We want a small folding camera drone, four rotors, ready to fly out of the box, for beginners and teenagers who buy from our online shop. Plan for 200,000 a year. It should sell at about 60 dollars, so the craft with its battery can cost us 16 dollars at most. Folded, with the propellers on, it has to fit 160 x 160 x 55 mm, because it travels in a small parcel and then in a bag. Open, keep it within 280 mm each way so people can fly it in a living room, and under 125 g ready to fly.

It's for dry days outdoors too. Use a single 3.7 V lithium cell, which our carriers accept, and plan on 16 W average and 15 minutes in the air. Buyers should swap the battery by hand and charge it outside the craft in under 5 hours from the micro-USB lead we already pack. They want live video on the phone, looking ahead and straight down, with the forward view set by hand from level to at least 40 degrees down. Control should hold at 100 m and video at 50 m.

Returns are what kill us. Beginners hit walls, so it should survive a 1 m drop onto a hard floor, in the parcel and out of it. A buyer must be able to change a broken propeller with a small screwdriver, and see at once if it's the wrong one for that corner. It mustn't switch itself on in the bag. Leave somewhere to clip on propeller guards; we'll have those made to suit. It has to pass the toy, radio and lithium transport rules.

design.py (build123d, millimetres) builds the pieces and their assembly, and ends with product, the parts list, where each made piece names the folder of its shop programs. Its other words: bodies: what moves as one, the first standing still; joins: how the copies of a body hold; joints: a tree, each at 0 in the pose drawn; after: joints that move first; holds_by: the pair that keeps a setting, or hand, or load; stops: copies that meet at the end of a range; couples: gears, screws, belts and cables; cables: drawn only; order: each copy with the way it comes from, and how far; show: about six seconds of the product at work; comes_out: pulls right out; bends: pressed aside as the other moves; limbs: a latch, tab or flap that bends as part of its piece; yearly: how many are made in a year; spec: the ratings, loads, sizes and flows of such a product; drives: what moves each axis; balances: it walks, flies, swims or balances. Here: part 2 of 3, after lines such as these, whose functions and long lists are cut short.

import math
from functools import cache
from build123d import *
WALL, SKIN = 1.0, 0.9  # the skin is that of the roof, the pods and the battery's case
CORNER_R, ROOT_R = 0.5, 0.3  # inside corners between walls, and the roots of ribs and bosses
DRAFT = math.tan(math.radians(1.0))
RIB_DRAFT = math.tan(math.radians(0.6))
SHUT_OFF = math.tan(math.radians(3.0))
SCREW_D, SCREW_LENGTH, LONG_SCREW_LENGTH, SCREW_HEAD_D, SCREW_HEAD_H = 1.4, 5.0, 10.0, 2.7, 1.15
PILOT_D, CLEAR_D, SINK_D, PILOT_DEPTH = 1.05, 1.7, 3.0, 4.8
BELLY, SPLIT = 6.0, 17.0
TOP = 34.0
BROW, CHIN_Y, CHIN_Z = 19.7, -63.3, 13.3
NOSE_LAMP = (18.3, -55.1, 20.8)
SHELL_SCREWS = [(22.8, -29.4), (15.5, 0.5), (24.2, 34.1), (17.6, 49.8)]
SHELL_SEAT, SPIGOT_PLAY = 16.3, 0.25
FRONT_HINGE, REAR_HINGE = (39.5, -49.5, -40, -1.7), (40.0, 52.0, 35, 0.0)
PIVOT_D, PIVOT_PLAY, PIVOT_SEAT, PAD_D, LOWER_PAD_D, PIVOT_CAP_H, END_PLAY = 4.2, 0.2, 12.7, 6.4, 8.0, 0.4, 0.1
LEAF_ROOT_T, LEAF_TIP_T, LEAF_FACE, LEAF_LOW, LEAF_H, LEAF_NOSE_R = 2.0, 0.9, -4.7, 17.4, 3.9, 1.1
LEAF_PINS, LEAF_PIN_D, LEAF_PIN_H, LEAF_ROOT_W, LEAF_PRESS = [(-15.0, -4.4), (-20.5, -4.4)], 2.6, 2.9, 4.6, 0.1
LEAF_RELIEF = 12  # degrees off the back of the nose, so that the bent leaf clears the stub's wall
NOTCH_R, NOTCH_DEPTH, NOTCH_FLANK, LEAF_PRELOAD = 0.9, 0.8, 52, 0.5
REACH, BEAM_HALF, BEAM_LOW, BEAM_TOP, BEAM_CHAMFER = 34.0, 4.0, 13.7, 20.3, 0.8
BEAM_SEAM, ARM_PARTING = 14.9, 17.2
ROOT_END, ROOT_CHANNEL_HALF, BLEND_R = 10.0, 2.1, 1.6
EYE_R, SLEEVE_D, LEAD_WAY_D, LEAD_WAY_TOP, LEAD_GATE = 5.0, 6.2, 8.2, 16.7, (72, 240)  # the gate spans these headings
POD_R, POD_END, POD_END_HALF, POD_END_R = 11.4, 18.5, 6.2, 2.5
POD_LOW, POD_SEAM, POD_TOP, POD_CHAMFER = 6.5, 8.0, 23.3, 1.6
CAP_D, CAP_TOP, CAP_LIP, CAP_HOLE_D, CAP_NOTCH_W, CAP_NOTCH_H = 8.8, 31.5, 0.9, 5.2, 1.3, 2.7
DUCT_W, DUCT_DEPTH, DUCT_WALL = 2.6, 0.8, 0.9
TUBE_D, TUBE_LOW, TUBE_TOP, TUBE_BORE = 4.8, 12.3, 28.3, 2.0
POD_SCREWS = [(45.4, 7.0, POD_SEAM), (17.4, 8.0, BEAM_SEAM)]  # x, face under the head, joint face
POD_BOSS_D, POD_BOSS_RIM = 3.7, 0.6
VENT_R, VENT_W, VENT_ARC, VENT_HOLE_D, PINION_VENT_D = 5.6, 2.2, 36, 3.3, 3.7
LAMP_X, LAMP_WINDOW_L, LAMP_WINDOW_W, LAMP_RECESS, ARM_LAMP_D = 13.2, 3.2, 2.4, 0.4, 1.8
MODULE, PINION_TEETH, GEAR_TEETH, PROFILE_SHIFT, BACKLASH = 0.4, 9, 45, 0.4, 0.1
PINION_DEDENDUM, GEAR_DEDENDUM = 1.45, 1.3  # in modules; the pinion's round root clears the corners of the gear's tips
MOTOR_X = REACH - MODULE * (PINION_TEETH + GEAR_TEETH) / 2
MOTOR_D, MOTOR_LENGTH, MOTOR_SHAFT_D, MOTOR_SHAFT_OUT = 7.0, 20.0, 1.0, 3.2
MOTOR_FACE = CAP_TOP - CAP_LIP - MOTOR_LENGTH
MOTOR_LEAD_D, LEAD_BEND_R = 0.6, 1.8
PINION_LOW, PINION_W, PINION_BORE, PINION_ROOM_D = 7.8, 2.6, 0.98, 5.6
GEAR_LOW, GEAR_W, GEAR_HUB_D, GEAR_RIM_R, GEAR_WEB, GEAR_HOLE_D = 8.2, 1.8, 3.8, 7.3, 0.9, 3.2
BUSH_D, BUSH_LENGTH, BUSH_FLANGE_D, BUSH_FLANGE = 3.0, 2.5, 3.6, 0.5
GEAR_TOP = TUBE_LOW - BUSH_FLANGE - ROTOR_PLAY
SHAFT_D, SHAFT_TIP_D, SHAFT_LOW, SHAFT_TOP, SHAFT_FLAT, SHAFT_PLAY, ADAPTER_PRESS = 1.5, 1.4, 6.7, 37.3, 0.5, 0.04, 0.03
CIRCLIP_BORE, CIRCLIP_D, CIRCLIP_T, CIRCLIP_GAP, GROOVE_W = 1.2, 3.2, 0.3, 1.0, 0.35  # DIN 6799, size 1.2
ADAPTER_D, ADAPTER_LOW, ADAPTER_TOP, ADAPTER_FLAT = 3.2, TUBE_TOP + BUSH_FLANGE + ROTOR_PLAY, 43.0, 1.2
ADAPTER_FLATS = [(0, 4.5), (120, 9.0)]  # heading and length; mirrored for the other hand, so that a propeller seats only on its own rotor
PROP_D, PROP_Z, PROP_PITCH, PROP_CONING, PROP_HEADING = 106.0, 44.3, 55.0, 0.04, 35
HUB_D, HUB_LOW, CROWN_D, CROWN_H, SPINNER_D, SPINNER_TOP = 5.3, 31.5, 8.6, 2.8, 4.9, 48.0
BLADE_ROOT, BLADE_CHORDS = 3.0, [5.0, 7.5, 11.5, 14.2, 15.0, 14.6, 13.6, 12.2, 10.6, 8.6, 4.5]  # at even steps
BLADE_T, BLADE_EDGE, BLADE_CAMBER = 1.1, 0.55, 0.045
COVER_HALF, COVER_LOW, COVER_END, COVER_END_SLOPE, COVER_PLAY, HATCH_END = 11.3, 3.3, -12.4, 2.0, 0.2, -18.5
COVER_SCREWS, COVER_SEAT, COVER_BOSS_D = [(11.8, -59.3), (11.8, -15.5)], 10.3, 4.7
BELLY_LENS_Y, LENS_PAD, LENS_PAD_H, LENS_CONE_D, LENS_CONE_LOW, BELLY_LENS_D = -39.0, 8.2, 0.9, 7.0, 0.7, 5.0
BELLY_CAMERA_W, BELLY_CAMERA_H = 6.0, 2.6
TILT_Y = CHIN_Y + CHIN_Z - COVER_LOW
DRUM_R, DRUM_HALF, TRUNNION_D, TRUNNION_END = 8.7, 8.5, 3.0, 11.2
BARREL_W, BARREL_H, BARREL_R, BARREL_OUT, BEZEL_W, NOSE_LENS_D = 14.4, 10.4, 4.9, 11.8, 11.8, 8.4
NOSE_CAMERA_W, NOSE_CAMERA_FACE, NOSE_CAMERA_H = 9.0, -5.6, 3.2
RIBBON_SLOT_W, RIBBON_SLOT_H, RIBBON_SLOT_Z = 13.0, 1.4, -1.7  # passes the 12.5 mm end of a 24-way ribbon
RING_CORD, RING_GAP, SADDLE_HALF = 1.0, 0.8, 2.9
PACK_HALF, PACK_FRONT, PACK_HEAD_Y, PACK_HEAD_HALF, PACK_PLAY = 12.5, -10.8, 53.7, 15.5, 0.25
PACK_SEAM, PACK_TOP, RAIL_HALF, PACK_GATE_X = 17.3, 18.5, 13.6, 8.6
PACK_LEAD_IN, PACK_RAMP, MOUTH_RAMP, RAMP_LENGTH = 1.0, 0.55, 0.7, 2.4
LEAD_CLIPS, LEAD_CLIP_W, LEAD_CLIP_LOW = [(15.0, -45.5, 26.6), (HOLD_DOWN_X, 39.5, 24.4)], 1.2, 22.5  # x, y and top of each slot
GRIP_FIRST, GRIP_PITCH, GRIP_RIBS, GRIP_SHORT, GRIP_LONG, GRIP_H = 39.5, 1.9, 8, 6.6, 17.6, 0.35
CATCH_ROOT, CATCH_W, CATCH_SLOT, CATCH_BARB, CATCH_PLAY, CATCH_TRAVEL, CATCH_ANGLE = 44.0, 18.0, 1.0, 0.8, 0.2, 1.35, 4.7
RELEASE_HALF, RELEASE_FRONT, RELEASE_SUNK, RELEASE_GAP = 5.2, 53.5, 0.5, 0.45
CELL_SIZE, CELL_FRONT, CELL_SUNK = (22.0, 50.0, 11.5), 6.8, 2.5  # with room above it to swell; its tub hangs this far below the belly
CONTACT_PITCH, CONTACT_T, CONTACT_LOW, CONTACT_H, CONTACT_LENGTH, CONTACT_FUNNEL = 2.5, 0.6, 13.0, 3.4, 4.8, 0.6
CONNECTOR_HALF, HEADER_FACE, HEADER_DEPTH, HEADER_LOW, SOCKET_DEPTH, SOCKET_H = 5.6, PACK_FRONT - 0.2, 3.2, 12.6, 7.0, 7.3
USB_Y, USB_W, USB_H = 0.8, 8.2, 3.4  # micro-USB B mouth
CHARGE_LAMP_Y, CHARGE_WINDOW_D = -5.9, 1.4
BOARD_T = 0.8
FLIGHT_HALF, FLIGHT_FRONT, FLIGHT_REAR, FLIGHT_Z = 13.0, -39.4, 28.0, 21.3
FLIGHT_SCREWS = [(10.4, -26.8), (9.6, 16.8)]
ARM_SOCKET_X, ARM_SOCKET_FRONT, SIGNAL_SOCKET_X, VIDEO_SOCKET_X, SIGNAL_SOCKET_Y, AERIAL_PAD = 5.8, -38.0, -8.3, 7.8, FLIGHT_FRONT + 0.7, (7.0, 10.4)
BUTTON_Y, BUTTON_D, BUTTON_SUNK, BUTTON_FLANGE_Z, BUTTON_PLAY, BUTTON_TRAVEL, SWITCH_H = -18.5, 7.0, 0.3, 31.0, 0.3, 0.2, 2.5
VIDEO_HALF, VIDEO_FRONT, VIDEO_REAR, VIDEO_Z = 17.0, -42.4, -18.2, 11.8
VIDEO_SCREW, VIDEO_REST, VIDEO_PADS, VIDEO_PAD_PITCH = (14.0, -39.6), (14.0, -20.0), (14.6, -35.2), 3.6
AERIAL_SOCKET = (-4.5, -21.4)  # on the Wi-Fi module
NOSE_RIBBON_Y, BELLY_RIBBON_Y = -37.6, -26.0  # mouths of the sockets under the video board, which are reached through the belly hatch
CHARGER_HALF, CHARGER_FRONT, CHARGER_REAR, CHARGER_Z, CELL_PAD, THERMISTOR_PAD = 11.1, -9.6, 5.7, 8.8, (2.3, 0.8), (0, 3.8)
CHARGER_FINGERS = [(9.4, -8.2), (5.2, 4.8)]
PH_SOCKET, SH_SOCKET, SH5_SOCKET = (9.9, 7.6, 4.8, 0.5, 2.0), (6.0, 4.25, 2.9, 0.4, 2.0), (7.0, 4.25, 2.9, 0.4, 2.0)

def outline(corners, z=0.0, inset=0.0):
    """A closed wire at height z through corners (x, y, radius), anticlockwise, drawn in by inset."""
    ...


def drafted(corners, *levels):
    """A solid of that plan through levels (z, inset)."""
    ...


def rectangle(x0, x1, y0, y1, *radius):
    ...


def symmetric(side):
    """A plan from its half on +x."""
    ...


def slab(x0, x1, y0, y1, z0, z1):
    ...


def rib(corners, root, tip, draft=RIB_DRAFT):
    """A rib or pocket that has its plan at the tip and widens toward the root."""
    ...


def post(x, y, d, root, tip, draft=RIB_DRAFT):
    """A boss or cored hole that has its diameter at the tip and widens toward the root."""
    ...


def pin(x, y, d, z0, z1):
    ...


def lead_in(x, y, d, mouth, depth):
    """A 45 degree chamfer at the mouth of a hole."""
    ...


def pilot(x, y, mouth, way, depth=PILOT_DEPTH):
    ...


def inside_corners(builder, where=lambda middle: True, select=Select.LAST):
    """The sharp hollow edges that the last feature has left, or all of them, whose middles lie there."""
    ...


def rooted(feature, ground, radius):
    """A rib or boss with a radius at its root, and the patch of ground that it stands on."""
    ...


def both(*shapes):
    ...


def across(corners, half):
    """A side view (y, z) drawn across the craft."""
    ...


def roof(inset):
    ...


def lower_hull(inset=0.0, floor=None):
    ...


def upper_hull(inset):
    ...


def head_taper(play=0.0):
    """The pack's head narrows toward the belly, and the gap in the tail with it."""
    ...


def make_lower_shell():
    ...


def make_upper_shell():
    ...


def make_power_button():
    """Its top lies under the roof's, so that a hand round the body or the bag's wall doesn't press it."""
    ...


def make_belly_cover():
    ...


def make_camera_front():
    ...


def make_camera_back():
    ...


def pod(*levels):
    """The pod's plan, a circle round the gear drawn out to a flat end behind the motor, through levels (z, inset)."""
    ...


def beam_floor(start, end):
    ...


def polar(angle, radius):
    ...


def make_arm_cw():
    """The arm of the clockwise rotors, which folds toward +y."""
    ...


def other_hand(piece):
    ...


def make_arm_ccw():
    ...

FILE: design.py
def arm_cover_holes():
    return [post(x, 0, CLEAR_D - 0.1, head - 0.1, seat).fuse(pin(x, 0, SINK_D - 0.1, POD_LOW - 1, head)) for x, head, seat in POD_SCREWS]


@cache
def make_arm_cover():
    floor, edge = POD_LOW + WALL, (ARM_PARTING - POD_SEAM) * RIB_DRAFT
    with BuildPart() as cover:
        add(pod((POD_LOW, POD_CHAMFER + edge), (POD_SEAM - 0.4, edge), (POD_SEAM, edge)))
        add(pod((floor, 2.2), (POD_SEAM, 1.5)), mode=Mode.SUBTRACT)
        # strip under the beam; it ends clear of the stub, so that the cover comes off with its two screws
        add(beam_floor(ROOT_END + 0.15, POD_END - 0.25))
        # riser that closes the pod's end
        add(Solid.make_loft([outline(rectangle(POD_END + out, POD_END + inner, -half, half), z)
                             for z, out, inner, half in ((POD_SEAM - 0.3, 0.15, 1.5, BEAM_HALF - WALL - 0.17), (BEAM_SEAM, -0.35, 1.35, BEAM_HALF - WALL - 0.27))], ruled=True))
        # lip inside the pod's wall, cradle under the motor, and the pinion's room through both
        inside = pod((floor, SKIN + 0.2), (MOTOR_FACE + 2, SKIN + 0.27)) & slab(POD_END, MOTOR_X + 0.7, -12, 12, 0, POD_TOP)
        add((inside & slab(POD_END, MOTOR_X + 0.7, -12, 12, 0, POD_SEAM + 1.2)) - pod((POD_LOW, WALL + 1.4), (POD_TOP, WALL + 1.2)))
        add(post(MOTOR_X, 0, MOTOR_D + 2.5, floor, MOTOR_FACE + 2) & inside)
        add(post(MOTOR_X, 0, PINION_ROOM_D, MOTOR_FACE, floor), mode=Mode.SUBTRACT)
        # lamp window with its seat, and screw bosses
        window = rectangle(LAMP_X - LAMP_WINDOW_L / 2, LAMP_X + LAMP_WINDOW_L / 2, -LAMP_WINDOW_W / 2, LAMP_WINDOW_W / 2)
        add(drafted(window, (BEAM_SEAM, -0.9), (BEAM_SEAM + LAMP_RECESS, -0.7)))
        add([post(x, 0, POD_BOSS_D, seat, head - POD_BOSS_RIM) for x, head, seat in POD_SCREWS])
        add(post(MOTOR_X, 0, MOTOR_D + 0.06, BEAM_SEAM + 1, MOTOR_FACE - 0.05), mode=Mode.SUBTRACT)
        add([rib(window, BEAM_LOW, BEAM_LOW + LAMP_RECESS, SHUT_OFF), pin(LAMP_X, 0, ARM_LAMP_D + 0.1, BEAM_LOW, BEAM_TOP), *arm_cover_holes()], mode=Mode.SUBTRACT)
        # vents
        with BuildSketch(Plane.XY.offset(POD_LOW)):
            with Locations((MOTOR_X, 0)):
                Circle(PINION_VENT_D / 2)
            with Locations((REACH, 0)):
                Circle(VENT_HOLE_D / 2)
                with PolarLocations(0, 4):
                    SlotArc(Edge.make_circle(VENT_R, start_angle=-VENT_ARC / 2, end_angle=VENT_ARC / 2), VENT_W)
        extrude(amount=WALL, mode=Mode.SUBTRACT)
    return cover.part


def make_detent_leaf():
    """A tapered spring, drawn unbent: the arm's notch lifts its nose by the preload, to 2 N, and the rim to 6 N. The arm leaves a notch at about 0.05 N m."""
    nose_y = -(EYE_R - NOTCH_DEPTH + LEAF_NOSE_R - LEAF_PRELOAD)
    (first, y), (last, _) = LEAF_PINS
    with BuildPart() as leaf:
        with BuildSketch():
            with Locations((0, nose_y)):
                Circle(LEAF_NOSE_R)
            with Locations(((first + last) / 2, y)):
                SlotCenterToCenter(first - last, LEAF_ROOT_W)
            Polygon((first, LEAF_FACE), (first, LEAF_FACE - LEAF_ROOT_T), (first + LEAF_ROOT_W / 2, LEAF_FACE - LEAF_ROOT_T), (-LEAF_NOSE_R, LEAF_FACE - LEAF_TIP_T),
                    (0, LEAF_FACE - LEAF_TIP_T), (0, LEAF_FACE), align=None)
            with Locations(Location((-LEAF_NOSE_R, LEAF_FACE - LEAF_TIP_T), LEAF_RELIEF)):
                Rectangle(4, 2, align=(Align.MIN, Align.MAX), mode=Mode.SUBTRACT)
            with Locations(*LEAF_PINS):
                Circle((LEAF_PIN_D - LEAF_PRESS) / 2, mode=Mode.SUBTRACT)
        extrude(amount=LEAF_H / 2, both=True)
    return leaf.part


# ---------------------------------------------------------------- rotor
def toothed(teeth, shift, addendum, dedendum):
    """An involute outline, 20 degrees, with a tooth on +x."""
    pitch, angle = MODULE * teeth / 2, math.radians(20)
    base, tip, root = pitch * math.cos(angle), pitch + MODULE * (addendum + shift), pitch - MODULE * (dedendum - shift)
    half = (MODULE * (math.pi / 2 + 2 * shift * math.tan(angle)) - BACKLASH / 2) / (2 * pitch) + math.tan(angle) - angle
    start, edges = max(base, root), []
    flank = [(r, half - math.tan(math.acos(base / r)) + math.acos(base / r)) for r in (start, (start + tip) / 2, tip)]
    for k in range(teeth):
        def at(r, a):
            return Vector(r * math.cos(a + 2 * math.pi * k / teeth), r * math.sin(a + 2 * math.pi * k / teeth))
        foot_angle, step = flank[0][1], 2 * math.pi / teeth
        edges += [Edge.make_three_point_arc(*(at(r, -a) for r, a in flank)), Edge.make_line(at(tip, -flank[2][1]), at(tip, flank[2][1])), Edge.make_three_point_arc(*(at(r, a) for r, a in flank[::-1]))]
        ends = at(start, foot_angle), at(start, step - foot_angle)
        edges.append(Edge.make_three_point_arc(ends[0], at(min(root, start - 0.04), step / 2), ends[1]))
    return Face(Wire(edges))


def make_pinion():
    with BuildPart() as pinion:
        extrude(toothed(PINION_TEETH, PROFILE_SHIFT, 0.85, PINION_DEDENDUM), amount=PINION_W, dir=(0, 0, 1))
        add([pin(0, 0, PINION_BORE, 0, PINION_W), lead_in(0, 0, PINION_BORE, 0, 0.2), lead_in(0, 0, PINION_BORE, PINION_W, -0.2)], mode=Mode.SUBTRACT)
    return pinion.part


def make_rotor_gear():
    """It slides onto the shaft's flat, and comes off again for a change of gear or motor."""
    height, bore = GEAR_TOP - GEAR_LOW, SHAFT_D + SHAFT_PLAY
    with BuildPart() as gear:
        extrude(toothed(GEAR_TEETH, -PROFILE_SHIFT, 1.0, GEAR_DEDENDUM), amount=GEAR_W, dir=(0, 0, 1))
        add(post(0, 0, 2 * GEAR_RIM_R, GEAR_W, GEAR_WEB, DRAFT), mode=Mode.SUBTRACT)
        add(post(0, 0, GEAR_HUB_D, 0, height, DRAFT))
        chamfer(gear.edges().sort_by(Axis.Z)[-1], 0.4)
        with PolarLocations((GEAR_RIM_R + GEAR_HUB_D / 2) / 2, 5):
            Hole(GEAR_HOLE_D / 2)
        add([pin(0, 0, bore, 0, height) - slab(SHAFT_FLAT + SHAFT_PLAY / 2, bore, -bore, bore, 0, height), lead_in(0, 0, bore, height, -0.3)], mode=Mode.SUBTRACT)
    return gear.part


def shaft_profile():
    """(radius, z) from the foot to the tip, without the groove and the flat."""
    r, tip = SHAFT_D / 2, SHAFT_TIP_D / 2
    return [(0, SHAFT_LOW), (r - 0.2, SHAFT_LOW), (r, SHAFT_LOW + 0.3), (r, ADAPTER_LOW - 0.15), (tip, ADAPTER_LOW), (tip, SHAFT_TOP - 0.3), (tip - 0.17, SHAFT_TOP), (0, SHAFT_TOP)]


def make_rotor_shaft():  # hardened, ground at the bushes and on the flat, knurled under the adapter
    with BuildPart() as shaft:
        with BuildSketch(Plane.XZ):
            Polygon(*shaft_profile(), align=None)
            with Locations((CIRCLIP_BORE / 2, GEAR_LOW)):
                Rectangle(SHAFT_D, GROOVE_W, align=(Align.MIN, Align.MAX), mode=Mode.SUBTRACT)
        revolve(axis=Axis.Z)
        add(slab(SHAFT_FLAT, SHAFT_D, -SHAFT_D, SHAFT_D, SHAFT_LOW, GEAR_TOP), mode=Mode.SUBTRACT)
    return shaft.part


def keyed(play, low):
    """The anticlockwise adapter's taper with its two driving flats, grown by play."""
    flats = [Rot(Z=heading) * slab(ADAPTER_FLAT + play, ADAPTER_D, -ADAPTER_D, ADAPTER_D, ADAPTER_TOP - length + 4 * play, ADAPTER_TOP + 1) for heading, length in ADAPTER_FLATS]
    return post(0, 0, ADAPTER_D + 2 * play, low, ADAPTER_TOP).cut(*flats)


@cache
def make_propeller_adapter_ccw():
    """The shaft is pressed in to the floor of its bore, which sets the rotor's end play."""
    bore = SHAFT_TIP_D - ADAPTER_PRESS
    with BuildPart() as adapter:
        add(keyed(0, ADAPTER_LOW))
        add([pin(0, 0, bore, ADAPTER_LOW, SHAFT_TOP), lead_in(0, 0, bore, ADAPTER_LOW, 0.3), pilot(0, 0, ADAPTER_TOP, -1)], mode=Mode.SUBTRACT)
    return adapter.part


def make_propeller_adapter_cw():
    return other_hand(make_propeller_adapter_ccw())


def blade_stations():
    """Trailing edge, middle and leading edge of each section of the blade on +x, for anticlockwise turning."""
    stations = []
    for k, chord in enumerate(BLADE_CHORDS):
        radius = BLADE_ROOT + (PROP_D / 2 - BLADE_ROOT) * k / (len(BLADE_CHORDS) - 1)
        twist = math.atan(PROP_PITCH / (2 * math.pi * radius)) * math.tanh((radius / 11.5) ** 1.6)
        half = Vector(0, math.cos(twist), math.sin(twist)) * chord / 2
        middle = Vector(radius, 0, PROP_Z + PROP_CONING * (radius - BLADE_ROOT) - 0.3 * half.Z)
        stations.append((middle - half, middle + Vector(0, 0, BLADE_CAMBER * chord), middle + half))
    return stations


@cache
def make_propeller_ccw():
    sections = []
    for k, (trail, middle, lead) in enumerate(blade_stations()):
        root = 0.8 * 0.45 ** k
        edge, thick = Vector(0, 0, BLADE_EDGE + root) / 2, Vector(0, 0, BLADE_T + root - 0.025 * k) / 2
        sections.append(Wire([Edge.make_spline([trail + edge, middle + thick, lead + edge]), Edge.make_line(lead + edge, lead - edge),
                              Edge.make_spline([lead - edge, middle - thick, trail - edge]), Edge.make_line(trail - edge, trail + edge)]))
    blade, low, high = Solid.make_loft(sections), PROP_Z - CROWN_H / 2, PROP_Z + CROWN_H / 2
    with BuildPart() as propeller:
        with BuildSketch(Plane.XZ):
            Polygon((0, HUB_LOW), (HUB_D / 2, HUB_LOW), (HUB_D / 2 + (low - HUB_LOW) * RIB_DRAFT, low - 0.3), (CROWN_D / 2 - 0.2, low), (CROWN_D / 2, PROP_Z), (CROWN_D / 2 - 0.2, high),
                    (SPINNER_D / 2 + 0.3, high + 0.7), (SPINNER_D / 2, SPINNER_TOP), (0, SPINNER_TOP), align=None)
        revolve(axis=Axis.Z)
        add([blade, Rot(Z=180) * blade])
        add([keyed(0.05, HUB_LOW), lead_in(0, 0, ADAPTER_D + 0.34, HUB_LOW, 0.15)], mode=Mode.SUBTRACT)
        add([pin(0, 0, CLEAR_D, ADAPTER_TOP, ADAPTER_TOP + WALL), post(0, 0, SINK_D, SPINNER_TOP, ADAPTER_TOP + WALL)], mode=Mode.SUBTRACT)
    return propeller.part


def make_propeller_cw():
    return other_hand(make_propeller_ccw())


# ---------------------------------------------------------------- battery
def pack_plan(half, head=True):
    side = [(half - PACK_LEAD_IN, PACK_FRONT), (half, PACK_FRONT + RAMP_LENGTH), *([(half, PACK_HEAD_Y, CORNER_R), (PACK_HEAD_HALF, PACK_HEAD_Y), (PACK_HEAD_HALF, 66)] if head else [(half, 66)])]
    return symmetric(side)


def pack_room():
    return drafted(pack_plan(PACK_HALF, head=False), (BELLY, SKIN + (PACK_SEAM - BELLY) * RIB_DRAFT), (PACK_SEAM + 1, SKIN - RIB_DRAFT)) & lower_hull(SKIN)


def pack_notches():
    """The notch in the front wall that locates the socket, and the one in the tail that stops the catch short of the cell."""
    return [rib(rectangle(-CONNECTOR_HALF - 0.05, CONNECTOR_HALF + 0.05, PACK_FRONT - 0.5, PACK_FRONT + 1.5), PACK_SEAM + 1, CHARGER_Z + BOARD_T - 0.15, SHUT_OFF),
            rib(rectangle(-CATCH_W / 2 - 0.3, CATCH_W / 2 + 0.3, CELL_FRONT + CELL_SIZE[1], 62), PACK_SEAM + 1, PACK_SEAM - CATCH_TRAVEL, SHUT_OFF)]


def pack_ports(out=1.0):
    """The charging port and the charge lamp's window in the left wall."""
    top = CHARGER_Z + BOARD_T
    return [slab(PACK_HALF - 1.2, PACK_HALF + out, USB_Y - USB_W / 2, USB_Y + USB_W / 2, top + 1.3 - USB_H / 2, top + 1.3 + USB_H / 2),
            Solid.make_cylinder(CHARGE_WINDOW_D / 2, 1.2 + out, Plane((PACK_HALF - 1.2, CHARGE_LAMP_Y, top + 0.6), z_dir=(1, 0, 0)))]


@cache
def make_battery_case():
    floor = BELLY + SKIN
    with BuildPart() as case:
        add(drafted(pack_plan(PACK_HALF), (BELLY - 1, (PACK_SEAM - BELLY + 1) * RIB_DRAFT), (PACK_SEAM, 0)) & lower_hull() & head_taper())
        add(pack_room(), mode=Mode.SUBTRACT)
        fillet(inside_corners(case), CORNER_R)
        add([*pack_notches(), *pack_ports()], mode=Mode.SUBTRACT)
        # ledges under the charging board, and the stops between it and the cell
        add(both(slab(CHARGER_HALF - 2.2, CHARGER_HALF - 1.2, CHARGER_FRONT - 0.5, CHARGER_FRONT + 2.5, floor - 0.2, CHARGER_Z)))
        add(slab(-PACK_HALF + 0.7, PACK_HALF - 0.7, CHARGER_REAR - 0.6, CELL_FRONT - 0.2, floor - 0.2, CHARGER_Z))
        fillet(inside_corners(case, lambda p: p.Y > 0), ROOT_R)
        add(both(slab(6, 9, CHARGER_REAR + 0.05, CELL_FRONT - 0.2, CHARGER_Z, CHARGER_Z + BOARD_T)))
        # tub in which the cell hangs below the belly
        low, cell = BELLY - CELL_SUNK, (-CELL_SIZE[0] / 2 - 0.05, CELL_SIZE[0] / 2 + 0.05, CELL_FRONT - 0.05, CELL_FRONT + CELL_SIZE[1] + 0.05)
        add(drafted(rectangle(*cell, 0.8), (low, 0.3 - SKIN), (low + 0.3, 0.04 - SKIN), (BELLY + 0.5, -SKIN)))
        add(rib(rectangle(*cell), BELLY + 1.5, low + SKIN), mode=Mode.SUBTRACT)
        # thumb grip
        for k in range(GRIP_RIBS):
            half, y = (GRIP_SHORT + (GRIP_LONG - GRIP_SHORT) * k / (GRIP_RIBS - 1)) / 2, GRIP_FIRST + k * GRIP_PITCH
            add(drafted(rectangle(-half, half, y - 0.6, y + 0.6), (low - GRIP_H, 0.3), (low, 0)))
    return case.part


def release_key(inset=0.0):
    """The key on the catch's end, which lies sunk in a notch of the tail."""
    return drafted(rectangle(-RELEASE_HALF, RELEASE_HALF, RELEASE_FRONT, 70), (PACK_SEAM - inset, inset - 0.15), (TOP, inset + 0.15)) & upper_hull(inset + 0.05) & roof(RELEASE_SUNK + inset)


@cache
def make_battery_lid():
    inside, lip, top, tail = PACK_HALF - SKIN - 0.1, PACK_SEAM - 1.2, PACK_TOP + PACK_PLAY + CATCH_BARB, CELL_FRONT + CELL_SIZE[1]
    with BuildPart() as lid:
        add(drafted(pack_plan(RAIL_HALF), (PACK_SEAM, 0), (PACK_TOP, 0.02)) & lower_hull())
        add(across([(PACK_FRONT, PACK_TOP - PACK_RAMP), (PACK_FRONT + PACK_LEAD_IN, PACK_TOP), (PACK_FRONT, PACK_TOP)], PACK_HEAD_HALF), mode=Mode.SUBTRACT)
        # lips that locate it for welding, and fingers over the charging board
        add(both(*(slab(inside - 0.9, inside, start, end, lip, PACK_SEAM) for start, end in ((PACK_FRONT + RAMP_LENGTH + 1.5, CHARGER_REAR), (tail - 5, tail + 0.6)))))
        add(both(slab(CONNECTOR_HALF + 0.4, inside - 1.2, PACK_FRONT + SKIN + 0.1, PACK_FRONT + 2, lip, PACK_SEAM)))
        fillet(inside_corners(lid, lambda p: p.Y > PACK_FRONT + RAMP_LENGTH and abs(abs(p.X) - inside + 0.9) < 0.01, Select.ALL), ROOT_R)
        add(both(*(rooted(post(x, y, 1.6, PACK_SEAM, CHARGER_Z + BOARD_T + 0.1), slab(0, RAIL_HALF, PACK_FRONT, tail, PACK_SEAM, PACK_SEAM + 0.5), ROOT_R) for x, y in CHARGER_FINGERS)))
        # spring tongue: two square barbs stand ahead of the tail wall until a finger presses the key down, with about 4 N
        add(both(drafted(rectangle(CATCH_W / 2, CATCH_W / 2 + CATCH_SLOT, CATCH_ROOT, 70, CATCH_SLOT / 2), (PACK_SEAM - 1, 0), (TOP, 0))), mode=Mode.SUBTRACT)
        barbs = across([(tail - 1.8, PACK_TOP), (tail + 4, PACK_TOP), (tail + 4, top), (tail + 0.7, top)], CATCH_W / 2 - 0.2) & upper_hull(WALL + CATCH_PLAY)
        add(rooted(release_key(), slab(-CATCH_W / 2, CATCH_W / 2, CATCH_ROOT, 70, PACK_SEAM, PACK_TOP), CORNER_R) & upper_hull(0.02))
        add(barbs)
        add(release_key(WALL), mode=Mode.SUBTRACT)
        fillet(inside_corners(lid), CORNER_R)
        # grip ribs on the key
        for y in (RELEASE_FRONT + 1.4, RELEASE_FRONT + 1.4 + GRIP_PITCH, RELEASE_FRONT + 1.4 + 2 * GRIP_PITCH):
            add((slab(1 - RELEASE_HALF, RELEASE_HALF - 1, y - 0.4, y + 0.4, PACK_TOP, TOP) & roof(RELEASE_SUNK - GRIP_H)) - roof(RELEASE_SUNK + 0.2))
    return lid.part


# ---------------------------------------------------------------- boards
def bare_board(plan, holes=()):
    with BuildPart() as board:
        extrude(Face(outline(plan)), amount=BOARD_T, dir=(0, 0, 1))
        if holes:
            with Locations(*((side * x, y) for x, y in holes for side in (1, -1))):
                Hole(CLEAR_D / 2)
    return board.part


FLIGHT_PLAN = rectangle(-FLIGHT_HALF, FLIGHT_HALF, FLIGHT_FRONT, FLIGHT_REAR, 1.0)
VIDEO_PLAN = rectangle(-VIDEO_HALF, VIDEO_HALF, VIDEO_FRONT, VIDEO_REAR, 1.0)
CHARGER_PLAN = rectangle(-CHARGER_HALF, CHARGER_HALF, CHARGER_FRONT, CHARGER_REAR, 1.2)


def make_flight_board():
    return bare_board(FLIGHT_PLAN, FLIGHT_SCREWS)


def make_video_board():
    return bare_board(VIDEO_PLAN, [VIDEO_SCREW])


def make_charging_board():
    return bare_board(CHARGER_PLAN)


# ---------------------------------------------------------------- bought parts
def turned(*profile):
    with BuildPart() as part:
        with BuildSketch(Plane.XZ):
            Polygon(*profile, align=None)
        revolve(axis=Axis.Z)
    return part.part


def built(*solids, less=()):
    with BuildPart() as part:
        add(list(solids))
        if less:
            add(list(less), mode=Mode.SUBTRACT)
    return part.part


def make_screw(length=SCREW_LENGTH):
    r, head = SCREW_D / 2, SCREW_HEAD_D / 2
    body = turned((0, -length), (0.15, -length), (r, 1.1 - length), (r, 0), (head, 0), (head, 0.65), (0.95, SCREW_HEAD_H), (0, SCREW_HEAD_H))
    return built(body, less=[Rot(Z=turn) * slab(-0.75, 0.75, -0.17, 0.17, 0.5, 2) for turn in (0, 90)])


def make_motor_can():
    """The leads leave sideways, through a groove in the plastic end cap."""
    r = MOTOR_D / 2
    can = turned((0.55, 0), (r - 0.3, 0), (r, 0.3), (r, MOTOR_LENGTH - 0.3), (r - 0.3, MOTOR_LENGTH), (0, MOTOR_LENGTH), (0, MOTOR_LENGTH - 2.5), (r - 0.4, MOTOR_LENGTH - 2.5), (r - 0.4, 1), (0.55, 1))
    return built(can, less=[slab(-r, LEAD_BEND_R - r - DUCT_DEPTH / 2, -0.8, 0.8, MOTOR_LENGTH - 2.1, MOTOR_LENGTH)])


def make_motor_rotor():  # the knurl under the pinion is drawn plain
    r, shaft = MOTOR_D / 2 - 0.5, MOTOR_SHAFT_D / 2
    return turned((0, -MOTOR_SHAFT_OUT), (shaft, -MOTOR_SHAFT_OUT), (shaft, 1.1), (r, 1.1), (r, MOTOR_LENGTH - 2.6), (0, MOTOR_LENGTH - 2.6))


def make_bush():
    bore = (SHAFT_D + SHAFT_PLAY) / 2
    return turned((bore, -BUSH_LENGTH), (BUSH_D / 2 - 0.2, -BUSH_LENGTH), (BUSH_D / 2, 0.2 - BUSH_LENGTH), (BUSH_D / 2, 0), (BUSH_FLANGE_D / 2, 0), (BUSH_FLANGE_D / 2, BUSH_FLANGE), (bore, BUSH_FLANGE))


def make_circlip():
    """Its gap looks along +x."""
    return built(pin(0, 0, CIRCLIP_D, 0, CIRCLIP_T), less=[pin(0, 0, CIRCLIP_BORE, 0, CIRCLIP_T), slab(0, CIRCLIP_D, -CIRCLIP_GAP / 2, CIRCLIP_GAP / 2, 0, CIRCLIP_T)])


def lamp(d, flange_d, flange, height):
    with BuildPart() as led:
        add(pin(0, 0, d, 0, height))
        fillet(led.edges().sort_by(Axis.Z)[-1], d / 2 - 0.01)
        add(pin(0, 0, flange_d, 0, flange))
    return led.part


def make_nose_lamp():
    return built(lamp(3.0, 3.8, 1.0, 5.2), *both(slab(1.0, 1.5, -0.25, 0.25, -4, 0)))


def make_arm_lamp():
    return lamp(ARM_LAMP_D, 2.5, 1.4, 2.6)


def make_friction_ring():
    return built(Solid.make_torus((TRUNNION_D + RING_CORD) / 2, RING_CORD / 2))


def camera_module(width, height, lens_d, lens_length, dome):
    """The sensor's holder stands on z = 0 and the lens looks along -z."""
    with BuildPart() as camera:
        with BuildSketch(Plane.XZ):
            with BuildLine():
                Polyline((0, -lens_length - dome), (0, 0), (lens_d / 2, 0), (lens_d / 2, -lens_length))
                TangentArc((0, -lens_length - dome), (lens_d / 2, -lens_length), tangent=(1, 0))
            make_face()
        revolve(axis=Axis.Z)
        Box(width, width, height, align=(Align.CENTER, Align.CENTER, Align.MIN))
    return camera.part


def make_nose_camera():
    return camera_module(NOSE_CAMERA_W, NOSE_CAMERA_H, NOSE_LENS_D, BARREL_OUT + NOSE_CAMERA_FACE - 0.1, 0.9)


def make_belly_camera():
    return camera_module(BELLY_CAMERA_W, BELLY_CAMERA_H, BELLY_LENS_D, 2.1, 0.3)


def make_cell():
    with BuildPart() as cell:
        Box(*CELL_SIZE, align=(Align.CENTER, Align.MIN, Align.MIN))
        fillet(cell.edges().filter_by(Axis.Y), 1.5)
    return cell.part


CONTACT_ROW = [(k - 1.5) * CONTACT_PITCH for k in range(4)]


def make_battery_header():
    """It hangs under the flight board; its pointed blades look aft."""
    half, tip = CONTACT_T / 2, HEADER_FACE + CONTACT_LENGTH
    blade = drafted([(-half, HEADER_FACE), (half, HEADER_FACE), (half, tip - 0.6), (0.1, tip), (-0.1, tip), (-half, tip - 0.6)], (CONTACT_LOW, 0), (CONTACT_LOW + CONTACT_H, 0))
    return built(slab(-CONNECTOR_HALF, CONNECTOR_HALF, HEADER_FACE - HEADER_DEPTH, HEADER_FACE, HEADER_LOW, FLIGHT_Z), *(Pos(X=x) * blade for x in CONTACT_ROW))


def make_battery_socket():
    """Its slots are open at the top. Behind each funnel the spring contacts close on the blade."""
    half, low = CONTACT_T / 2, CHARGER_Z + BOARD_T
    side = [(half + CONTACT_FUNNEL, PACK_FRONT), (half, PACK_FRONT + 2.5 * CONTACT_FUNNEL), (half, PACK_FRONT + SOCKET_DEPTH - 1.5)]
    slot = drafted(symmetric(side), (CONTACT_LOW - 0.8, 0), (low + SOCKET_H, 0))
    return built(slab(-CONNECTOR_HALF, CONNECTOR_HALF, PACK_FRONT, PACK_FRONT + SOCKET_DEPTH, low, low + SOCKET_H), less=[Pos(X=x) * slot for x in CONTACT_ROW])


def socket(width, depth, height, wall, out):  # solder tails, here and on the battery's header and socket, are clipped to 1 mm and not drawn
    """The mouth is at y = 0 and looks along +y; the slot in the top is the key."""
    return built(slab(-width / 2, width / 2, -depth, 0, 0, height), less=[slab(wall - width / 2, width / 2 - wall, -0.65 * depth, 0, wall, height - wall), slab(-width / 6, width / 6, -0.5 * depth, 0, wall, height)])


def plug(width, depth, height, wall, out):
    inside = width / 2 - wall + 0.015
    return built(slab(-inside, inside, -0.65 * depth, 0, wall + 0.02, height - wall - 0.02), slab(-width / 2, width / 2, 0, out, wall / 2, height - wall / 2),
                 slab(0.1 - width / 6, width / 6 - 0.1, -0.45 * depth, 0, height / 2, height - wall / 2))


def make_arm_socket():
    return socket(*PH_SOCKET)


def make_arm_plug():
    return plug(*PH_SOCKET)


def make_signal_socket():
    return socket(*SH_SOCKET)


def make_signal_plug():
    return plug(*SH_SOCKET)


def make_video_socket():
    return socket(*SH5_SOCKET)


def make_video_plug():
    return plug(*SH5_SOCKET)


def make_switch_body():
    return built(slab(-2.1, 2.1, -1.6, 1.6, 0, 1.7), less=[pin(0, 0, 2.3, 1.0 - BUTTON_TRAVEL, 2)])


def make_switch_plunger():
    return built(pin(0, 0, 2.2, 1.0, SWITCH_H))


# ---------------------------------------------------------------- where things stand
# name, side, hinge, the way it folds, the way its rotor turns (1: anticlockwise from above)
CORNERS = [("front left", 1, FRONT_HINGE, 1, -1), ("front right", -1, FRONT_HINGE, -1, 1), ("rear left", 1, REAR_HINGE, -1, 1), ("rear right", -1, REAR_HINGE, 1, -1)]
ARMS = [Location((side * x, y, 0), heading if side > 0 else 180 - heading) for _, side, (x, y, heading, _), _, _ in CORNERS]
ROTORS = [Location((arm * Pos(REACH, 0)).position, PROP_HEADING) for arm in ARMS]
HEAD_DOWN = Rot(X=180)
TILT_AXIS = Pos(0, TILT_Y, CHIN_Z)
BOARD_TOP = FLIGHT_Z + BOARD_T
ARM_SOCKETS = [Location((side * ARM_SOCKET_X, ARM_SOCKET_FRONT if hinge is FRONT_HINGE else FLIGHT_REAR, BOARD_TOP), 180 * (hinge is FRONT_HINGE)) for _, side, hinge, _, _ in CORNERS]
SIGNAL_SOCKET, VIDEO_SOCKET = [Pos(x, SIGNAL_SOCKET_Y, FLIGHT_Z) * HEAD_DOWN for x in (SIGNAL_SOCKET_X, VIDEO_SOCKET_X)]
CW, CCW = [[k for k, corner in enumerate(CORNERS) if corner[4] == turn] for turn in (-1, 1)]


def pairs(places, z):
    return [Pos(side * x, y, z) for x, y in places for side in (1, -1)]


if __name__ == "__main__":
    screw, long_screw, bush, can, armature = make_screw(), make_screw(LONG_SCREW_LENGTH), make_bush(), make_motor_can(), make_motor_rotor()
    pinion, gear, shaft, circlip, leaf = make_pinion(), make_rotor_gear(), make_rotor_shaft(), make_circlip(), make_detent_leaf()
    arm_ccw, adapter_cw, propeller_cw = make_arm_ccw(), make_propeller_adapter_cw(), make_propeller_cw()
    arm_lamp, nose_lamp, ring = make_arm_lamp(), make_nose_lamp(), make_friction_ring()
    arm_socket, arm_plug = make_arm_socket(), make_arm_plug()
    assembly = Compound(children=[
        Location() * make_upper_shell(),  # Upper shell-1
        Location() * make_lower_shell(),  # Lower shell-1
        Location() * make_belly_cover(),  # Belly cover-1

        *[place * HEAD_DOWN * screw for place in pairs(SHELL_SCREWS, SHELL_SEAT - WALL)],  # Shell screw
        *[arm * Pos(Z=PIVOT_SEAT - WALL) * HEAD_DOWN * long_screw for arm in ARMS],  # Pivot screw
        *[place * HEAD_DOWN * screw for place in pairs(COVER_SCREWS, COVER_SEAT - WALL)],  # Cover screw
        *[arm * Pos(Z=LEAF_LOW + LEAF_H / 2) * Rot(X=90 - 90 * corner[3]) * leaf for arm, corner in zip(ARMS, CORNERS)],  # Detent leaf
        *[ARMS[k] * make_arm_cw() for k in CW],  # Arm CW
        *[ARMS[k] * arm_ccw for k in CCW],  # Arm CCW
        *[arm * make_arm_cover() for arm in ARMS],  # Arm cover
        *[arm * Pos(POD_SCREWS[0][0], 0, POD_SCREWS[0][1]) * HEAD_DOWN * screw for arm in ARMS],  # Pod screw
        *[arm * Pos(POD_SCREWS[1][0], 0, POD_SCREWS[1][1]) * HEAD_DOWN * long_screw for arm in ARMS],  # Beam screw
        *[arm * Pos(LAMP_X, 0, BEAM_SEAM + LAMP_RECESS + 1.4) * HEAD_DOWN * arm_lamp for arm in ARMS],  # Arm lamp
        *[ARMS[k] * Pos(MOTOR_X, 0, MOTOR_FACE) * can for k in CW],  # Motor can CW
        *[ARMS[k] * Pos(MOTOR_X, 0, MOTOR_FACE) * can for k in CCW],  # Motor can CCW
        *[ARMS[k] * Pos(MOTOR_X, 0, MOTOR_FACE) * armature for k in CW],  # Motor rotor CW
        *[ARMS[k] * Pos(MOTOR_X, 0, MOTOR_FACE) * armature for k in CCW],  # Motor rotor CCW
        *[arm * Pos(MOTOR_X, 0, PINION_LOW) * pinion for arm in ARMS],  # Pinion
        *[arm * Pos(REACH, 0, GEAR_LOW) * gear for arm in ARMS],  # Rotor gear
        *[arm * Pos(REACH, 0) * shaft for arm in ARMS],  # Rotor shaft
        *[arm * Pos(REACH, 0, GEAR_LOW - GROOVE_W) * circlip for arm in ARMS],  # E-clip
        *[arm * place * bush for arm in ARMS for place in (Pos(REACH, 0, TUBE_LOW) * HEAD_DOWN, Pos(REACH, 0, TUBE_TOP))],  # Bush
        *[ROTORS[k] * adapter_cw for k in CW],  # Propeller adapter CW
        *[ROTORS[k] * make_propeller_adapter_ccw() for k in CCW],  # Propeller adapter CCW
        *[ROTORS[k] * propeller_cw for k in CW],  # Propeller CW
        *[ROTORS[k] * make_propeller_ccw() for k in CCW],  # Propeller CCW
        *[rotor * Pos(Z=ADAPTER_TOP + WALL) * screw for rotor in ROTORS],  # Propeller screw
        TILT_AXIS * make_camera_front(),  # Camera front-1
        TILT_AXIS * make_camera_back(),  # Camera back-1
        TILT_AXIS * Pos(Y=NOSE_CAMERA_FACE) * Rot(X=-90) * make_nose_camera(),  # Nose camera-1
        *[TILT_AXIS * Pos(X=side * (DRUM_HALF + RING_GAP / 2)) * Rot(Y=90) * ring for side in (1, -1)],  # Friction ring
        Pos(0, BELLY_LENS_Y, COVER_LOW - LENS_PAD_H + WALL) * make_belly_camera(),  # Belly camera-1
        *[place * Rot(X=90) * nose_lamp for place in pairs([NOSE_LAMP[:2]], NOSE_LAMP[2])],  # Nose lamp
        Pos(Z=FLIGHT_Z) * make_flight_board(),  # Flight board-1
        *[place * HEAD_DOWN * screw for place in pairs(FLIGHT_SCREWS, FLIGHT_Z)],  # Flight board screw
        *[place * arm_socket for place in ARM_SOCKETS],  # Arm socket
        *[place * arm_plug for place in ARM_SOCKETS],  # Arm plug
        SIGNAL_SOCKET * make_signal_socket(),  # Signal socket-1
        SIGNAL_SOCKET * make_signal_plug(),  # Signal plug-1
        VIDEO_SOCKET * make_video_socket(),  # Video socket-1
        VIDEO_SOCKET * make_video_plug(),  # Video plug-1
        Pos(0, BUTTON_Y, BOARD_TOP) * make_switch_body(),  # Switch body-1
        Pos(0, BUTTON_Y, BOARD_TOP) * make_switch_plunger(),  # Switch plunger-1
        Pos(0, BUTTON_Y) * make_power_button(),  # Power button-1
        Pos(Z=VIDEO_Z) * make_video_board(),  # Video board-1
        *[place * screw for place in pairs([VIDEO_SCREW], VIDEO_Z + BOARD_T)],  # Video board screw
        Location() * make_battery_header(),  # Battery header-1
        Location() * make_battery_case(),  # Battery case-1
        Location() * make_battery_lid(),  # Battery lid-1
        Pos(0, CELL_FRONT, BELLY - CELL_SUNK + SKIN) * make_cell(),  # Cell-1
        Pos(Z=CHARGER_Z) * make_charging_board(),  # Charging board-1
        Location() * make_battery_socket(),  # Battery socket-1
    ])


# ---------------------------------------------------------------- leads
def lead(d, colour, *stops):
    """A wire through stops (body, point) or (body, point, direction)."""
    points, through = [Vector(stop[1]) for stop in stops], []
    for k, stop in enumerate(stops):
        before, after = points[k] - points[max(k - 1, 0)], points[min(k + 1, len(stops) - 1)] - points[k]
        way = Vector(stop[2]) if len(stop) > 2 else sum((step / step.length ** 2 for step in (before, after) if step.length), Vector())
        through.append([stop[0], [round(v, 2) for v in points[k]], [round(v, 3) for v in way.normalized()]])
    return {"d": d, "finish": colour + " plastic", "through": through}


def on(body, place, *stops):
    """Stops given in a piece's own coordinates."""
    return [(body, (place * Pos(stop[:3])).position, *[(place * Pos(stop[3:])).position - place.position][:len(stop) > 3]) for stop in stops]


def arm_leads(k):
    """Two motor leads and two lamp leads, one above the other: along the beam, round the sleeve, through a slack loop in the stub and the shell's clip, to the arm's plug.
    Folding winds 8 mm of the slack onto the sleeve."""
    name, side, hinge, fold, turn = CORNERS[k]
    body, leads, wrap, rear = "arm " + name, [], SLEEVE_D / 2 + 0.4, hinge is REAR_HINGE
    plug_z, tail, duct_x, (clip_x, clip_y, clip_top) = PH_SOCKET[2] / 2, CAP_TOP - CAP_LIP - 0.4, MOTOR_X - (MOTOR_D + DUCT_DEPTH) / 2, LEAD_CLIPS[rear]
    plus, minus = ("red", "blue") if turn < 0 else ("white", "black")

    def in_hand(*stops):
        return [(x, fold * y, z, *([way[0], fold * way[1], way[2]] if way else [])) for x, y, z, *way in stops]

    def on_sleeve(angle, z):
        return *polar(angle, wrap), z, *polar(angle - 90, 1), 0

    for colour, d, drop, s, pin_x in ((plus, MOTOR_LEAD_D, 0.35, 1, 1), (minus, MOTOR_LEAD_D, 1.0, -1, -1), ("red", 0.45, 1.6, 1, 3), ("black", 0.45, 2.1, -1, -3)):
        z, high = LEAD_WAY_TOP - drop, clip_top - drop
        if d == MOTOR_LEAD_D:
            source = [(duct_x + LEAD_BEND_R, s * 0.4, tail, -1, 0, 0), (duct_x, s * 0.4, tail - LEAD_BEND_R, 0, 0, -1), (duct_x, s * 0.6, BEAM_TOP, 0, 0, -1), (duct_x - 0.1, s * 1.4, 17.6, -0.3, s * 0.6, -1),
                      (POD_SCREWS[1][0] - 0.3, s * 2.3, z + 0.1, -1, 0, 0), (LAMP_X, s * 2.2, z + 0.1, -1, 0, 0), (ROOT_END - 1.5, s * 1.3, z)]
        else:
            source = [(LAMP_X + 0.3, s * 0.5, BEAM_SEAM + LAMP_RECESS + 1.4, 0, 0, 1), (LAMP_X - 1.3, s * 0.5, 18.4, -1, 0, 0), (ROOT_END - 1.8, s * 0.4, z + 1.0)]
        eye = [(5.4, -0.9, z, -1, -0.2, 0), on_sleeve(-45, z), on_sleeve(-80, z)]
        slack = [on_sleeve(-115, z), (-6.6, -1.4, z - 0.3), (-11.4, 1.4, z - 1.7), (-15.2, 4.2, z - 1.2), (-18.2, 3.4, z + 1.6), (-19.8, 0.6, z + 3.6)]
        rise = [(side * 19.5, 35.5, high - 2.5), (side * 18.0, 35.0, high - 1.5)] if rear else [(side * 19.2, -35.2, high - 2.6), (side * 18.2, -42.0, high - 0.4)]
        plug = ARM_SOCKETS[k] * Pos(pin_x, PH_SOCKET[4], plug_z)
        leads.append(lead(d, colour, *on(body, ARMS[k], *in_hand(*source, *eye)), *on("frame", ARMS[k], *in_hand(*slack)),
                          *on("frame", Location(), *rise, (side * clip_x, clip_y, high, -side, 0, 0)), *on("frame", plug, (0, 1.8, 0, 0, -1, 0), (0, 0, 0, 0, -1, 0))))
    return leads


def body_leads():
    leads, frame, charger_top = [], lambda *stops: on("frame", Location(), *stops), CHARGER_Z + BOARD_T
    out, z = SIGNAL_SOCKET_Y - SH_SOCKET[4], FLIGHT_Z - SH_SOCKET[2] / 2
    # cell to charging board: two leads of 0.5 mm2, and the thermistor's
    for d, colour, x, y in ((1.8, "red", *CELL_PAD), (1.8, "black", -CELL_PAD[0], CELL_PAD[1]), (0.5, "white", *THERMISTOR_PAD)):
        leads.append(lead(d, colour, *on("battery", Location(), (x, CELL_FRONT, charger_top + min(CELL_FRONT - y, 6), 0, -1, 0), (x, y, charger_top, 0, 0, -1))))
    # nose lamps: four leads to the signal plug, the left lamp's over the camera's drum
    x, y, high = NOSE_LAMP
    for k, (side, s, colour) in enumerate(((1, 1, "black"), (1, -1, "red"), (-1, 1, "black"), (-1, -1, "red"))):
        pin_x = SIGNAL_SOCKET_X + 1.5 - k
        cross = [(15.6 + s * 0.6, -48.2 + s * 0.3, 20.8), (11, -50 + s * 0.3, 23.2), (0, -50 + s * 0.3, 24.0, -1, 0, 0), (pin_x + 0.6, -46.4, 21.8)] if side > 0 else [(-15.5 + s * 0.6, -46.2 - s * 0.6, 20.2), (pin_x - 1.6, -44.6 - s * 0.2, z)]
        leads.append(lead(0.45, colour, *frame((side * x + s * 1.25, y + 4, high, 0, 1, 0), *cross, (pin_x, out - 0.8, z, 0, 1, 0), (pin_x, out, z, 0, 1, 0))))
    # video board: supply, return and the serial pair to the video plug, whose way beside the supply is empty
    for k, (colour, way) in enumerate((("red", -2), ("black", 0), ("yellow", 1), ("white", 2))):
        (x, y), pin_x = VIDEO_PADS, VIDEO_SOCKET_X + way
        y += k * VIDEO_PAD_PITCH
        leads.append(lead(0.5, colour, *frame((x, y, VIDEO_Z + BOARD_T, 0, 0, 1), (x + 0.2 * k, y - 2.5, 15.2 + 0.6 * k, 0, -1, 0), (x + 0.2 * k, -42.5, 15.8 + 0.6 * k, 0, -1, 0),
                                               (11.6 + 0.3 * k, -46.6 + 0.6 * k, 17.4 + 0.4 * k, -1, 0, 0.4), (pin_x, out - 1.0, z, 0, 1, 0), (pin_x, out, z, 0, 1, 0))))
    # camera ribbons: both run straight aft under the video board, each with a Z of slack for plugging it in; the nose camera's also feeds the tilt
    mouth = VIDEO_Z - 0.8
    leads.append(lead(0.2, "#b87a2c", *on("camera", TILT_AXIS, (0, NOSE_CAMERA_FACE + NOSE_CAMERA_H, RIBBON_SLOT_Z, 0, 1, 0), (0, DRUM_R, RIBBON_SLOT_Z, 0, 1, 0)),
                      *frame((0, -43.3, 9.4, 0, 0, -1), (0, -41, 7.0, 0, 1, 0), (0, -32.4, 7.0, 0, 1, 0), (0, -31.5, 7.9, 0, 0, 1), (0, -32.4, 8.8, 0, -1, 0),
                             (0, NOSE_RIBBON_Y - 3, 8.8, 0, -1, 0), (0, NOSE_RIBBON_Y - 4, 9.8, 0, 0, 1), (0, NOSE_RIBBON_Y - 3, mouth, 0, 1, 0), (0, NOSE_RIBBON_Y, mouth, 0, 1, 0))))
    leads.append(lead(0.2, "#b87a2c", *frame((0, BELLY_LENS_Y + BELLY_CAMERA_W / 2, 5.7, 0, 1, 0), (0, -21, 5.7, 0, 1, 0), (0, -19.7, 7.0, 0, 0, 1), (0, -21, 8.3, 0, -1, 0),
                                               (0, BELLY_RIBBON_Y - 3, 8.3, 0, -1, 0), (0, BELLY_RIBBON_Y - 4.2, 9.5, 0, 0, 1), (0, BELLY_RIBBON_Y - 3, mouth, 0, 1, 0), (0, BELLY_RIBBON_Y, mouth, 0, 1, 0))))
    # quarter-wave aerials of the radio and of the Wi-Fi module, whose far ends are free
    leads.append(lead(0.6, "grey", *frame((*AERIAL_PAD, BOARD_TOP, 0, 0, 1), (3, 15, 28.4), (0, 22, 28.2, 0, 1, 0), (0, 34, 26.6))))
    leads.append(lead(0.8, "grey", *frame((*AERIAL_SOCKET, VIDEO_Z + BOARD_T + 1.8, -1, 0, 0.2), (-10, -22.5, 16.8), (-14, -27, 18.4), (-18, -34.5, 14.5), (-20.5, -43, 11), (-19.5, -49, 10.5))))
    return leads


# ---------------------------------------------------------------- the product
ORANGE, BLACK, NATURAL = "#fa6a20 plastic", "#2b2b2d plastic", "white plastic"
UP, DOWN = [0, 0, 1], [0, 0, -1]
GEAR_RATIO = GEAR_TEETH // PINION_TEETH
SCREWS, LONG_SCREWS = ["Shell screw", "Cover screw", "Pod screw", "Propeller screw", "Flight board screw", "Video board screw"], ["Pivot screw", "Beam screw"]
# Seen on its shaft's end, each motor turns as its propeller does from above
MOTORS = {hand: f"coreless brushed DC motor 720 {hand}, 7 x 20 mm, 3.7 V, 1.6 A, 55000 rpm, knurled 1 mm shaft, side-exit leads, {leads}"
          for hand, leads in (("CW", "clockwise with red on plus and blue on minus"), ("CCW", "anticlockwise with white on plus and black on minus"))}
BLADES = "4 ways, 2.5 mm pitch, 7 A a contact, 5000 matings"
SWITCH = "tactile push switch 4.2 x 3.2 x 2.5 mm, 12 V 50 mA, 1.6 N"
PARKED = 55  # heading of the blades when the craft is packed


def copies(name, count=4):
    return [f"{name}-{k + 1}" for k in range(count)]


def handed(name, n):
    """The copy of a handed piece at corner n."""
    return f"{name} CW-{CW.index(n - 1) + 1}" if n - 1 in CW else f"{name} CCW-{CCW.index(n - 1) + 1}"


def moulded(name, material, finish, **more):
    return {name: {"folder": name.lower().replace(" ", "_"), "material": material, "finish": finish, **more}}


def put(names, way=None, travel=30, **more):
    return {"put": [names] if isinstance(names, str) else names, **({"from": way, "travel": travel} if way else {}), **more}


def arm_steps(n):
    """One arm: bushes, motor, the shaft from above, gear and clip from below, cover."""
    inward = (ARMS[n - 1] * Pos(X=-2.5)).position - ARMS[n - 1].position
    return [{"group": f"motor {n}", "steps": [put([handed("Motor can", n), handed("Motor rotor", n)]), put(f"Pinion-{n}", DOWN, 8)]},
            {"group": f"spindle {n}", "steps": [put(handed("Propeller adapter", n)), put(f"Rotor shaft-{n}", DOWN, 12)]},
            {"group": f"cover {n}", "steps": [put(f"Arm cover-{n}"), put(f"Arm lamp-{n}", UP, 8)]},
            {"group": f"arm {n}", "steps": [put(handed("Arm", n)), put(f"Bush-{2 * n - 1}", DOWN, 10), put(f"Bush-{2 * n}", UP, 8), put(f"@motor {n}", DOWN), put(f"@spindle {n}", UP),
                                            put(f"Rotor gear-{n}", DOWN, 8), put(f"E-clip-{n}", path=[[round(v, 2) for v in inward], [0, 0, -5]]),
                                            put(f"@cover {n}", DOWN, 15), put([f"Pod screw-{n}", f"Beam screw-{n}"], DOWN, 15)]}]


def for_corners(move):
    return {f"{joint} {corner[0]}": value for corner in CORNERS for joint, value in move(corner).items()}


product = {
    "name": "H9 foldable camera quadcopter (toy drone)",
    "yearly": 200000,
    "pieces": {
        **moulded("Upper shell", "ABS", ORANGE), **moulded("Lower shell", "ABS", ORANGE), **moulded("Belly cover", "ABS", ORANGE),
        **moulded("Camera front", "ABS", ORANGE), **moulded("Camera back", "ABS", ORANGE), **moulded("Power button", "ABS", BLACK),
        **moulded("Battery case", "ABS", ORANGE), **moulded("Battery lid", "ABS", ORANGE),
        **moulded("Arm CW", "ABS", BLACK), **moulded("Arm CCW", "ABS", BLACK), **moulded("Arm cover", "ABS", BLACK), **moulded("Detent leaf", "acetal (POM)", "black plastic", flexible=True),
        **moulded("Pinion", "acetal (POM)", NATURAL), **moulded("Rotor gear", "PA6", "black plastic"),
        **moulded("Propeller adapter CW", "PA6", BLACK), **moulded("Propeller adapter CCW", "PA6", BLACK), **moulded("Propeller CW", "PP", BLACK), **moulded("Propeller CCW", "PP", BLACK),
        "Rotor shaft": {"folder": "rotor_shaft", "material": "stainless steel 420", "finish": "stainless steel"},
        **{name: {"folder": name.lower().replace(" ", "_"), "material": "FR4", "finish": "green"} for name in ("Flight board", "Video board", "Charging board")},
        **{name: {"bought": f"TAPPING {SCREW_D}x{SCREW_LENGTH:g}", "finish": "blackened steel"} for name in SCREWS},
        **{name: {"bought": f"TAPPING {SCREW_D}x{LONG_SCREW_LENGTH:g}", "finish": "blackened steel"} for name in LONG_SCREWS},
        **{"Motor can " + hand: {"bought": motor, "material": "steel", "finish": "nickel", "grams": 2.9} for hand, motor in MOTORS.items()},
        **{"Motor rotor " + hand: {"bought": motor, "material": "copper", "finish": "steel", "grams": 0.7} for hand, motor in MOTORS.items()},
        "E-clip": {"bought": "E-clip DIN 6799 size 1.2, for shafts of 1.4 to 2 mm", "material": "spring steel", "finish": "blackened steel", "grams": 0.01},
        "Bush": {"bought": "flanged plain bearing, oiled sintered bronze, 1.5 x 3 x 3", "material": "sintered bronze", "finish": "bronze", "grams": 0.11},
        "Friction ring": {"bought": "ORING 3x1", "material": "rubber NBR", "finish": "black rubber"},
        "Nose lamp": {"bought": "LED 3", "finish": "#33363c plastic"},
        "Arm lamp": {"bought": "LED 1.8 mm, 3 V 10 mA, on leads", "material": "acrylic", "finish": "clear", "grams": 0.03},
        "Nose camera": {"bought": "camera module 1080p with JPEG encoder (OV3660), DVP, M8 lens, 24-way 0.5 mm ribbon, 2.8 V", "material": "PC", "finish": "#3a3d44 plastic", "grams": 0.9},
        "Belly camera": {"bought": "camera module VGA, DVP, 6 x 6 mm, 24-way 0.5 mm ribbon, 2.8 V", "material": "PC", "finish": "#1e1f23 plastic", "grams": 0.3},
        "Cell": {"bought": "lithium polymer battery cell 3.7 V 1400 mAh (5.18 Wh) 15 C, 11.5 x 22 x 50 mm, with protection circuit and thermistor", "material": "aluminium", "finish": "aluminium", "grams": 27},
        "Battery header": {"bought": "battery blade plug, right-angle, " + BLADES, "material": "PA6", "finish": "black plastic", "grams": 0.6},
        "Battery socket": {"bought": "battery blade socket, right-angle, " + BLADES, "material": "PA6", "finish": "black plastic", "grams": 0.7},
        "Arm socket": {"bought": "JST PH socket S4B-PH-K, 4 ways, 2 A", "material": "PA6", "finish": NATURAL, "grams": 0.28},
        "Arm plug": {"bought": "JST PH plug PHR-4, keyed, 2 A", "material": "PA6", "finish": NATURAL, "grams": 0.2},
        "Signal socket": {"bought": "JST SH socket SM04B-SRSS, 4 ways, 1 A", "material": "PA6", "finish": NATURAL, "grams": 0.08},
        "Signal plug": {"bought": "JST SH plug SHR-04V, keyed, 1 A", "material": "PA6", "finish": NATURAL, "grams": 0.05},
        "Video socket": {"bought": "JST SH socket SM05B-SRSS, 5 ways, 1 A", "material": "PA6", "finish": NATURAL, "grams": 0.09},
        "Video plug": {"bought": "JST SH plug SHR-05V, keyed, 1 A", "material": "PA6", "finish": NATURAL, "grams": 0.06},
        "Switch body": {"bought": SWITCH, "material": "PA6", "finish": "steel", "grams": 0.05},
        "Switch plunger": {"bought": SWITCH, "material": "PA6", "finish": "black plastic", "grams": 0.01},
    },
    "bodies": {
        "frame": ["Upper shell-1"],
        **{"arm " + c[0]: [handed("Arm", n), f"Arm cover-{n}", f"Arm lamp-{n}", handed("Motor can", n), f"Bush-{2 * n - 1}", f"Bush-{2 * n}", f"Pod screw-{n}", f"Beam screw-{n}"] for n, c in enumerate(CORNERS, 1)},
        **{"rotor " + c[0]: [f"Rotor shaft-{n}", f"Rotor gear-{n}", f"E-clip-{n}", handed("Propeller adapter", n), handed("Propeller", n), f"Propeller screw-{n}"] for n, c in enumerate(CORNERS, 1)},
        **{"motor " + c[0]: [handed("Motor rotor", n), f"Pinion-{n}"] for n, c in enumerate(CORNERS, 1)},
        "camera": ["Camera front-1", "Camera back-1", "Nose camera-1"],
        "plunger": ["Switch plunger-1"],
        "button": ["Power button-1"],
        "battery": ["Battery case-1", "Battery lid-1", "Cell-1", "Charging board-1", "Battery socket-1"],
    },
    # the cell is held by double-sided tape, and the battery's lid is welded ultrasonically on a bead that is not drawn
    "joins": [
        *(join for n in range(1, 5) for join in (
            [f"Bush-{2 * n - 1}", handed("Arm", n), "press"], [f"Bush-{2 * n}", handed("Arm", n), "press"], [handed("Motor can", n), handed("Arm", n), "press"], [f"Pinion-{n}", handed("Motor rotor", n), "press"],
            [f"E-clip-{n}", f"Rotor shaft-{n}", "snap"], [handed("Propeller adapter", n), f"Rotor shaft-{n}", "press"], [f"Arm lamp-{n}", f"Arm cover-{n}", "glue"],
            [f"Detent leaf-{n}", "Upper shell-1", "press"], [f"Arm socket-{n}", "Flight board-1", "solder"], [f"Arm plug-{n}", f"Arm socket-{n}", "press"])),
        *(join for kind in ("Signal", "Video") for join in ([f"{kind} socket-1", "Flight board-1", "solder"], [f"{kind} plug-1", f"{kind} socket-1", "press"])),
        *([f"Nose lamp-{n}", "Lower shell-1", "glue"] for n in (1, 2)),
        ["Switch body-1", "Flight board-1", "solder"], ["Battery header-1", "Flight board-1", "solder"],
        ["Camera back-1", "Camera front-1", "glue"], ["Nose camera-1", "Camera front-1", "glue"], ["Belly camera-1", "Belly cover-1", "glue"],
        ["Battery socket-1", "Charging board-1", "solder"], ["Battery lid-1", "Battery case-1", "weld"], ["Cell-1", "Battery case-1", "glue"],
    ],
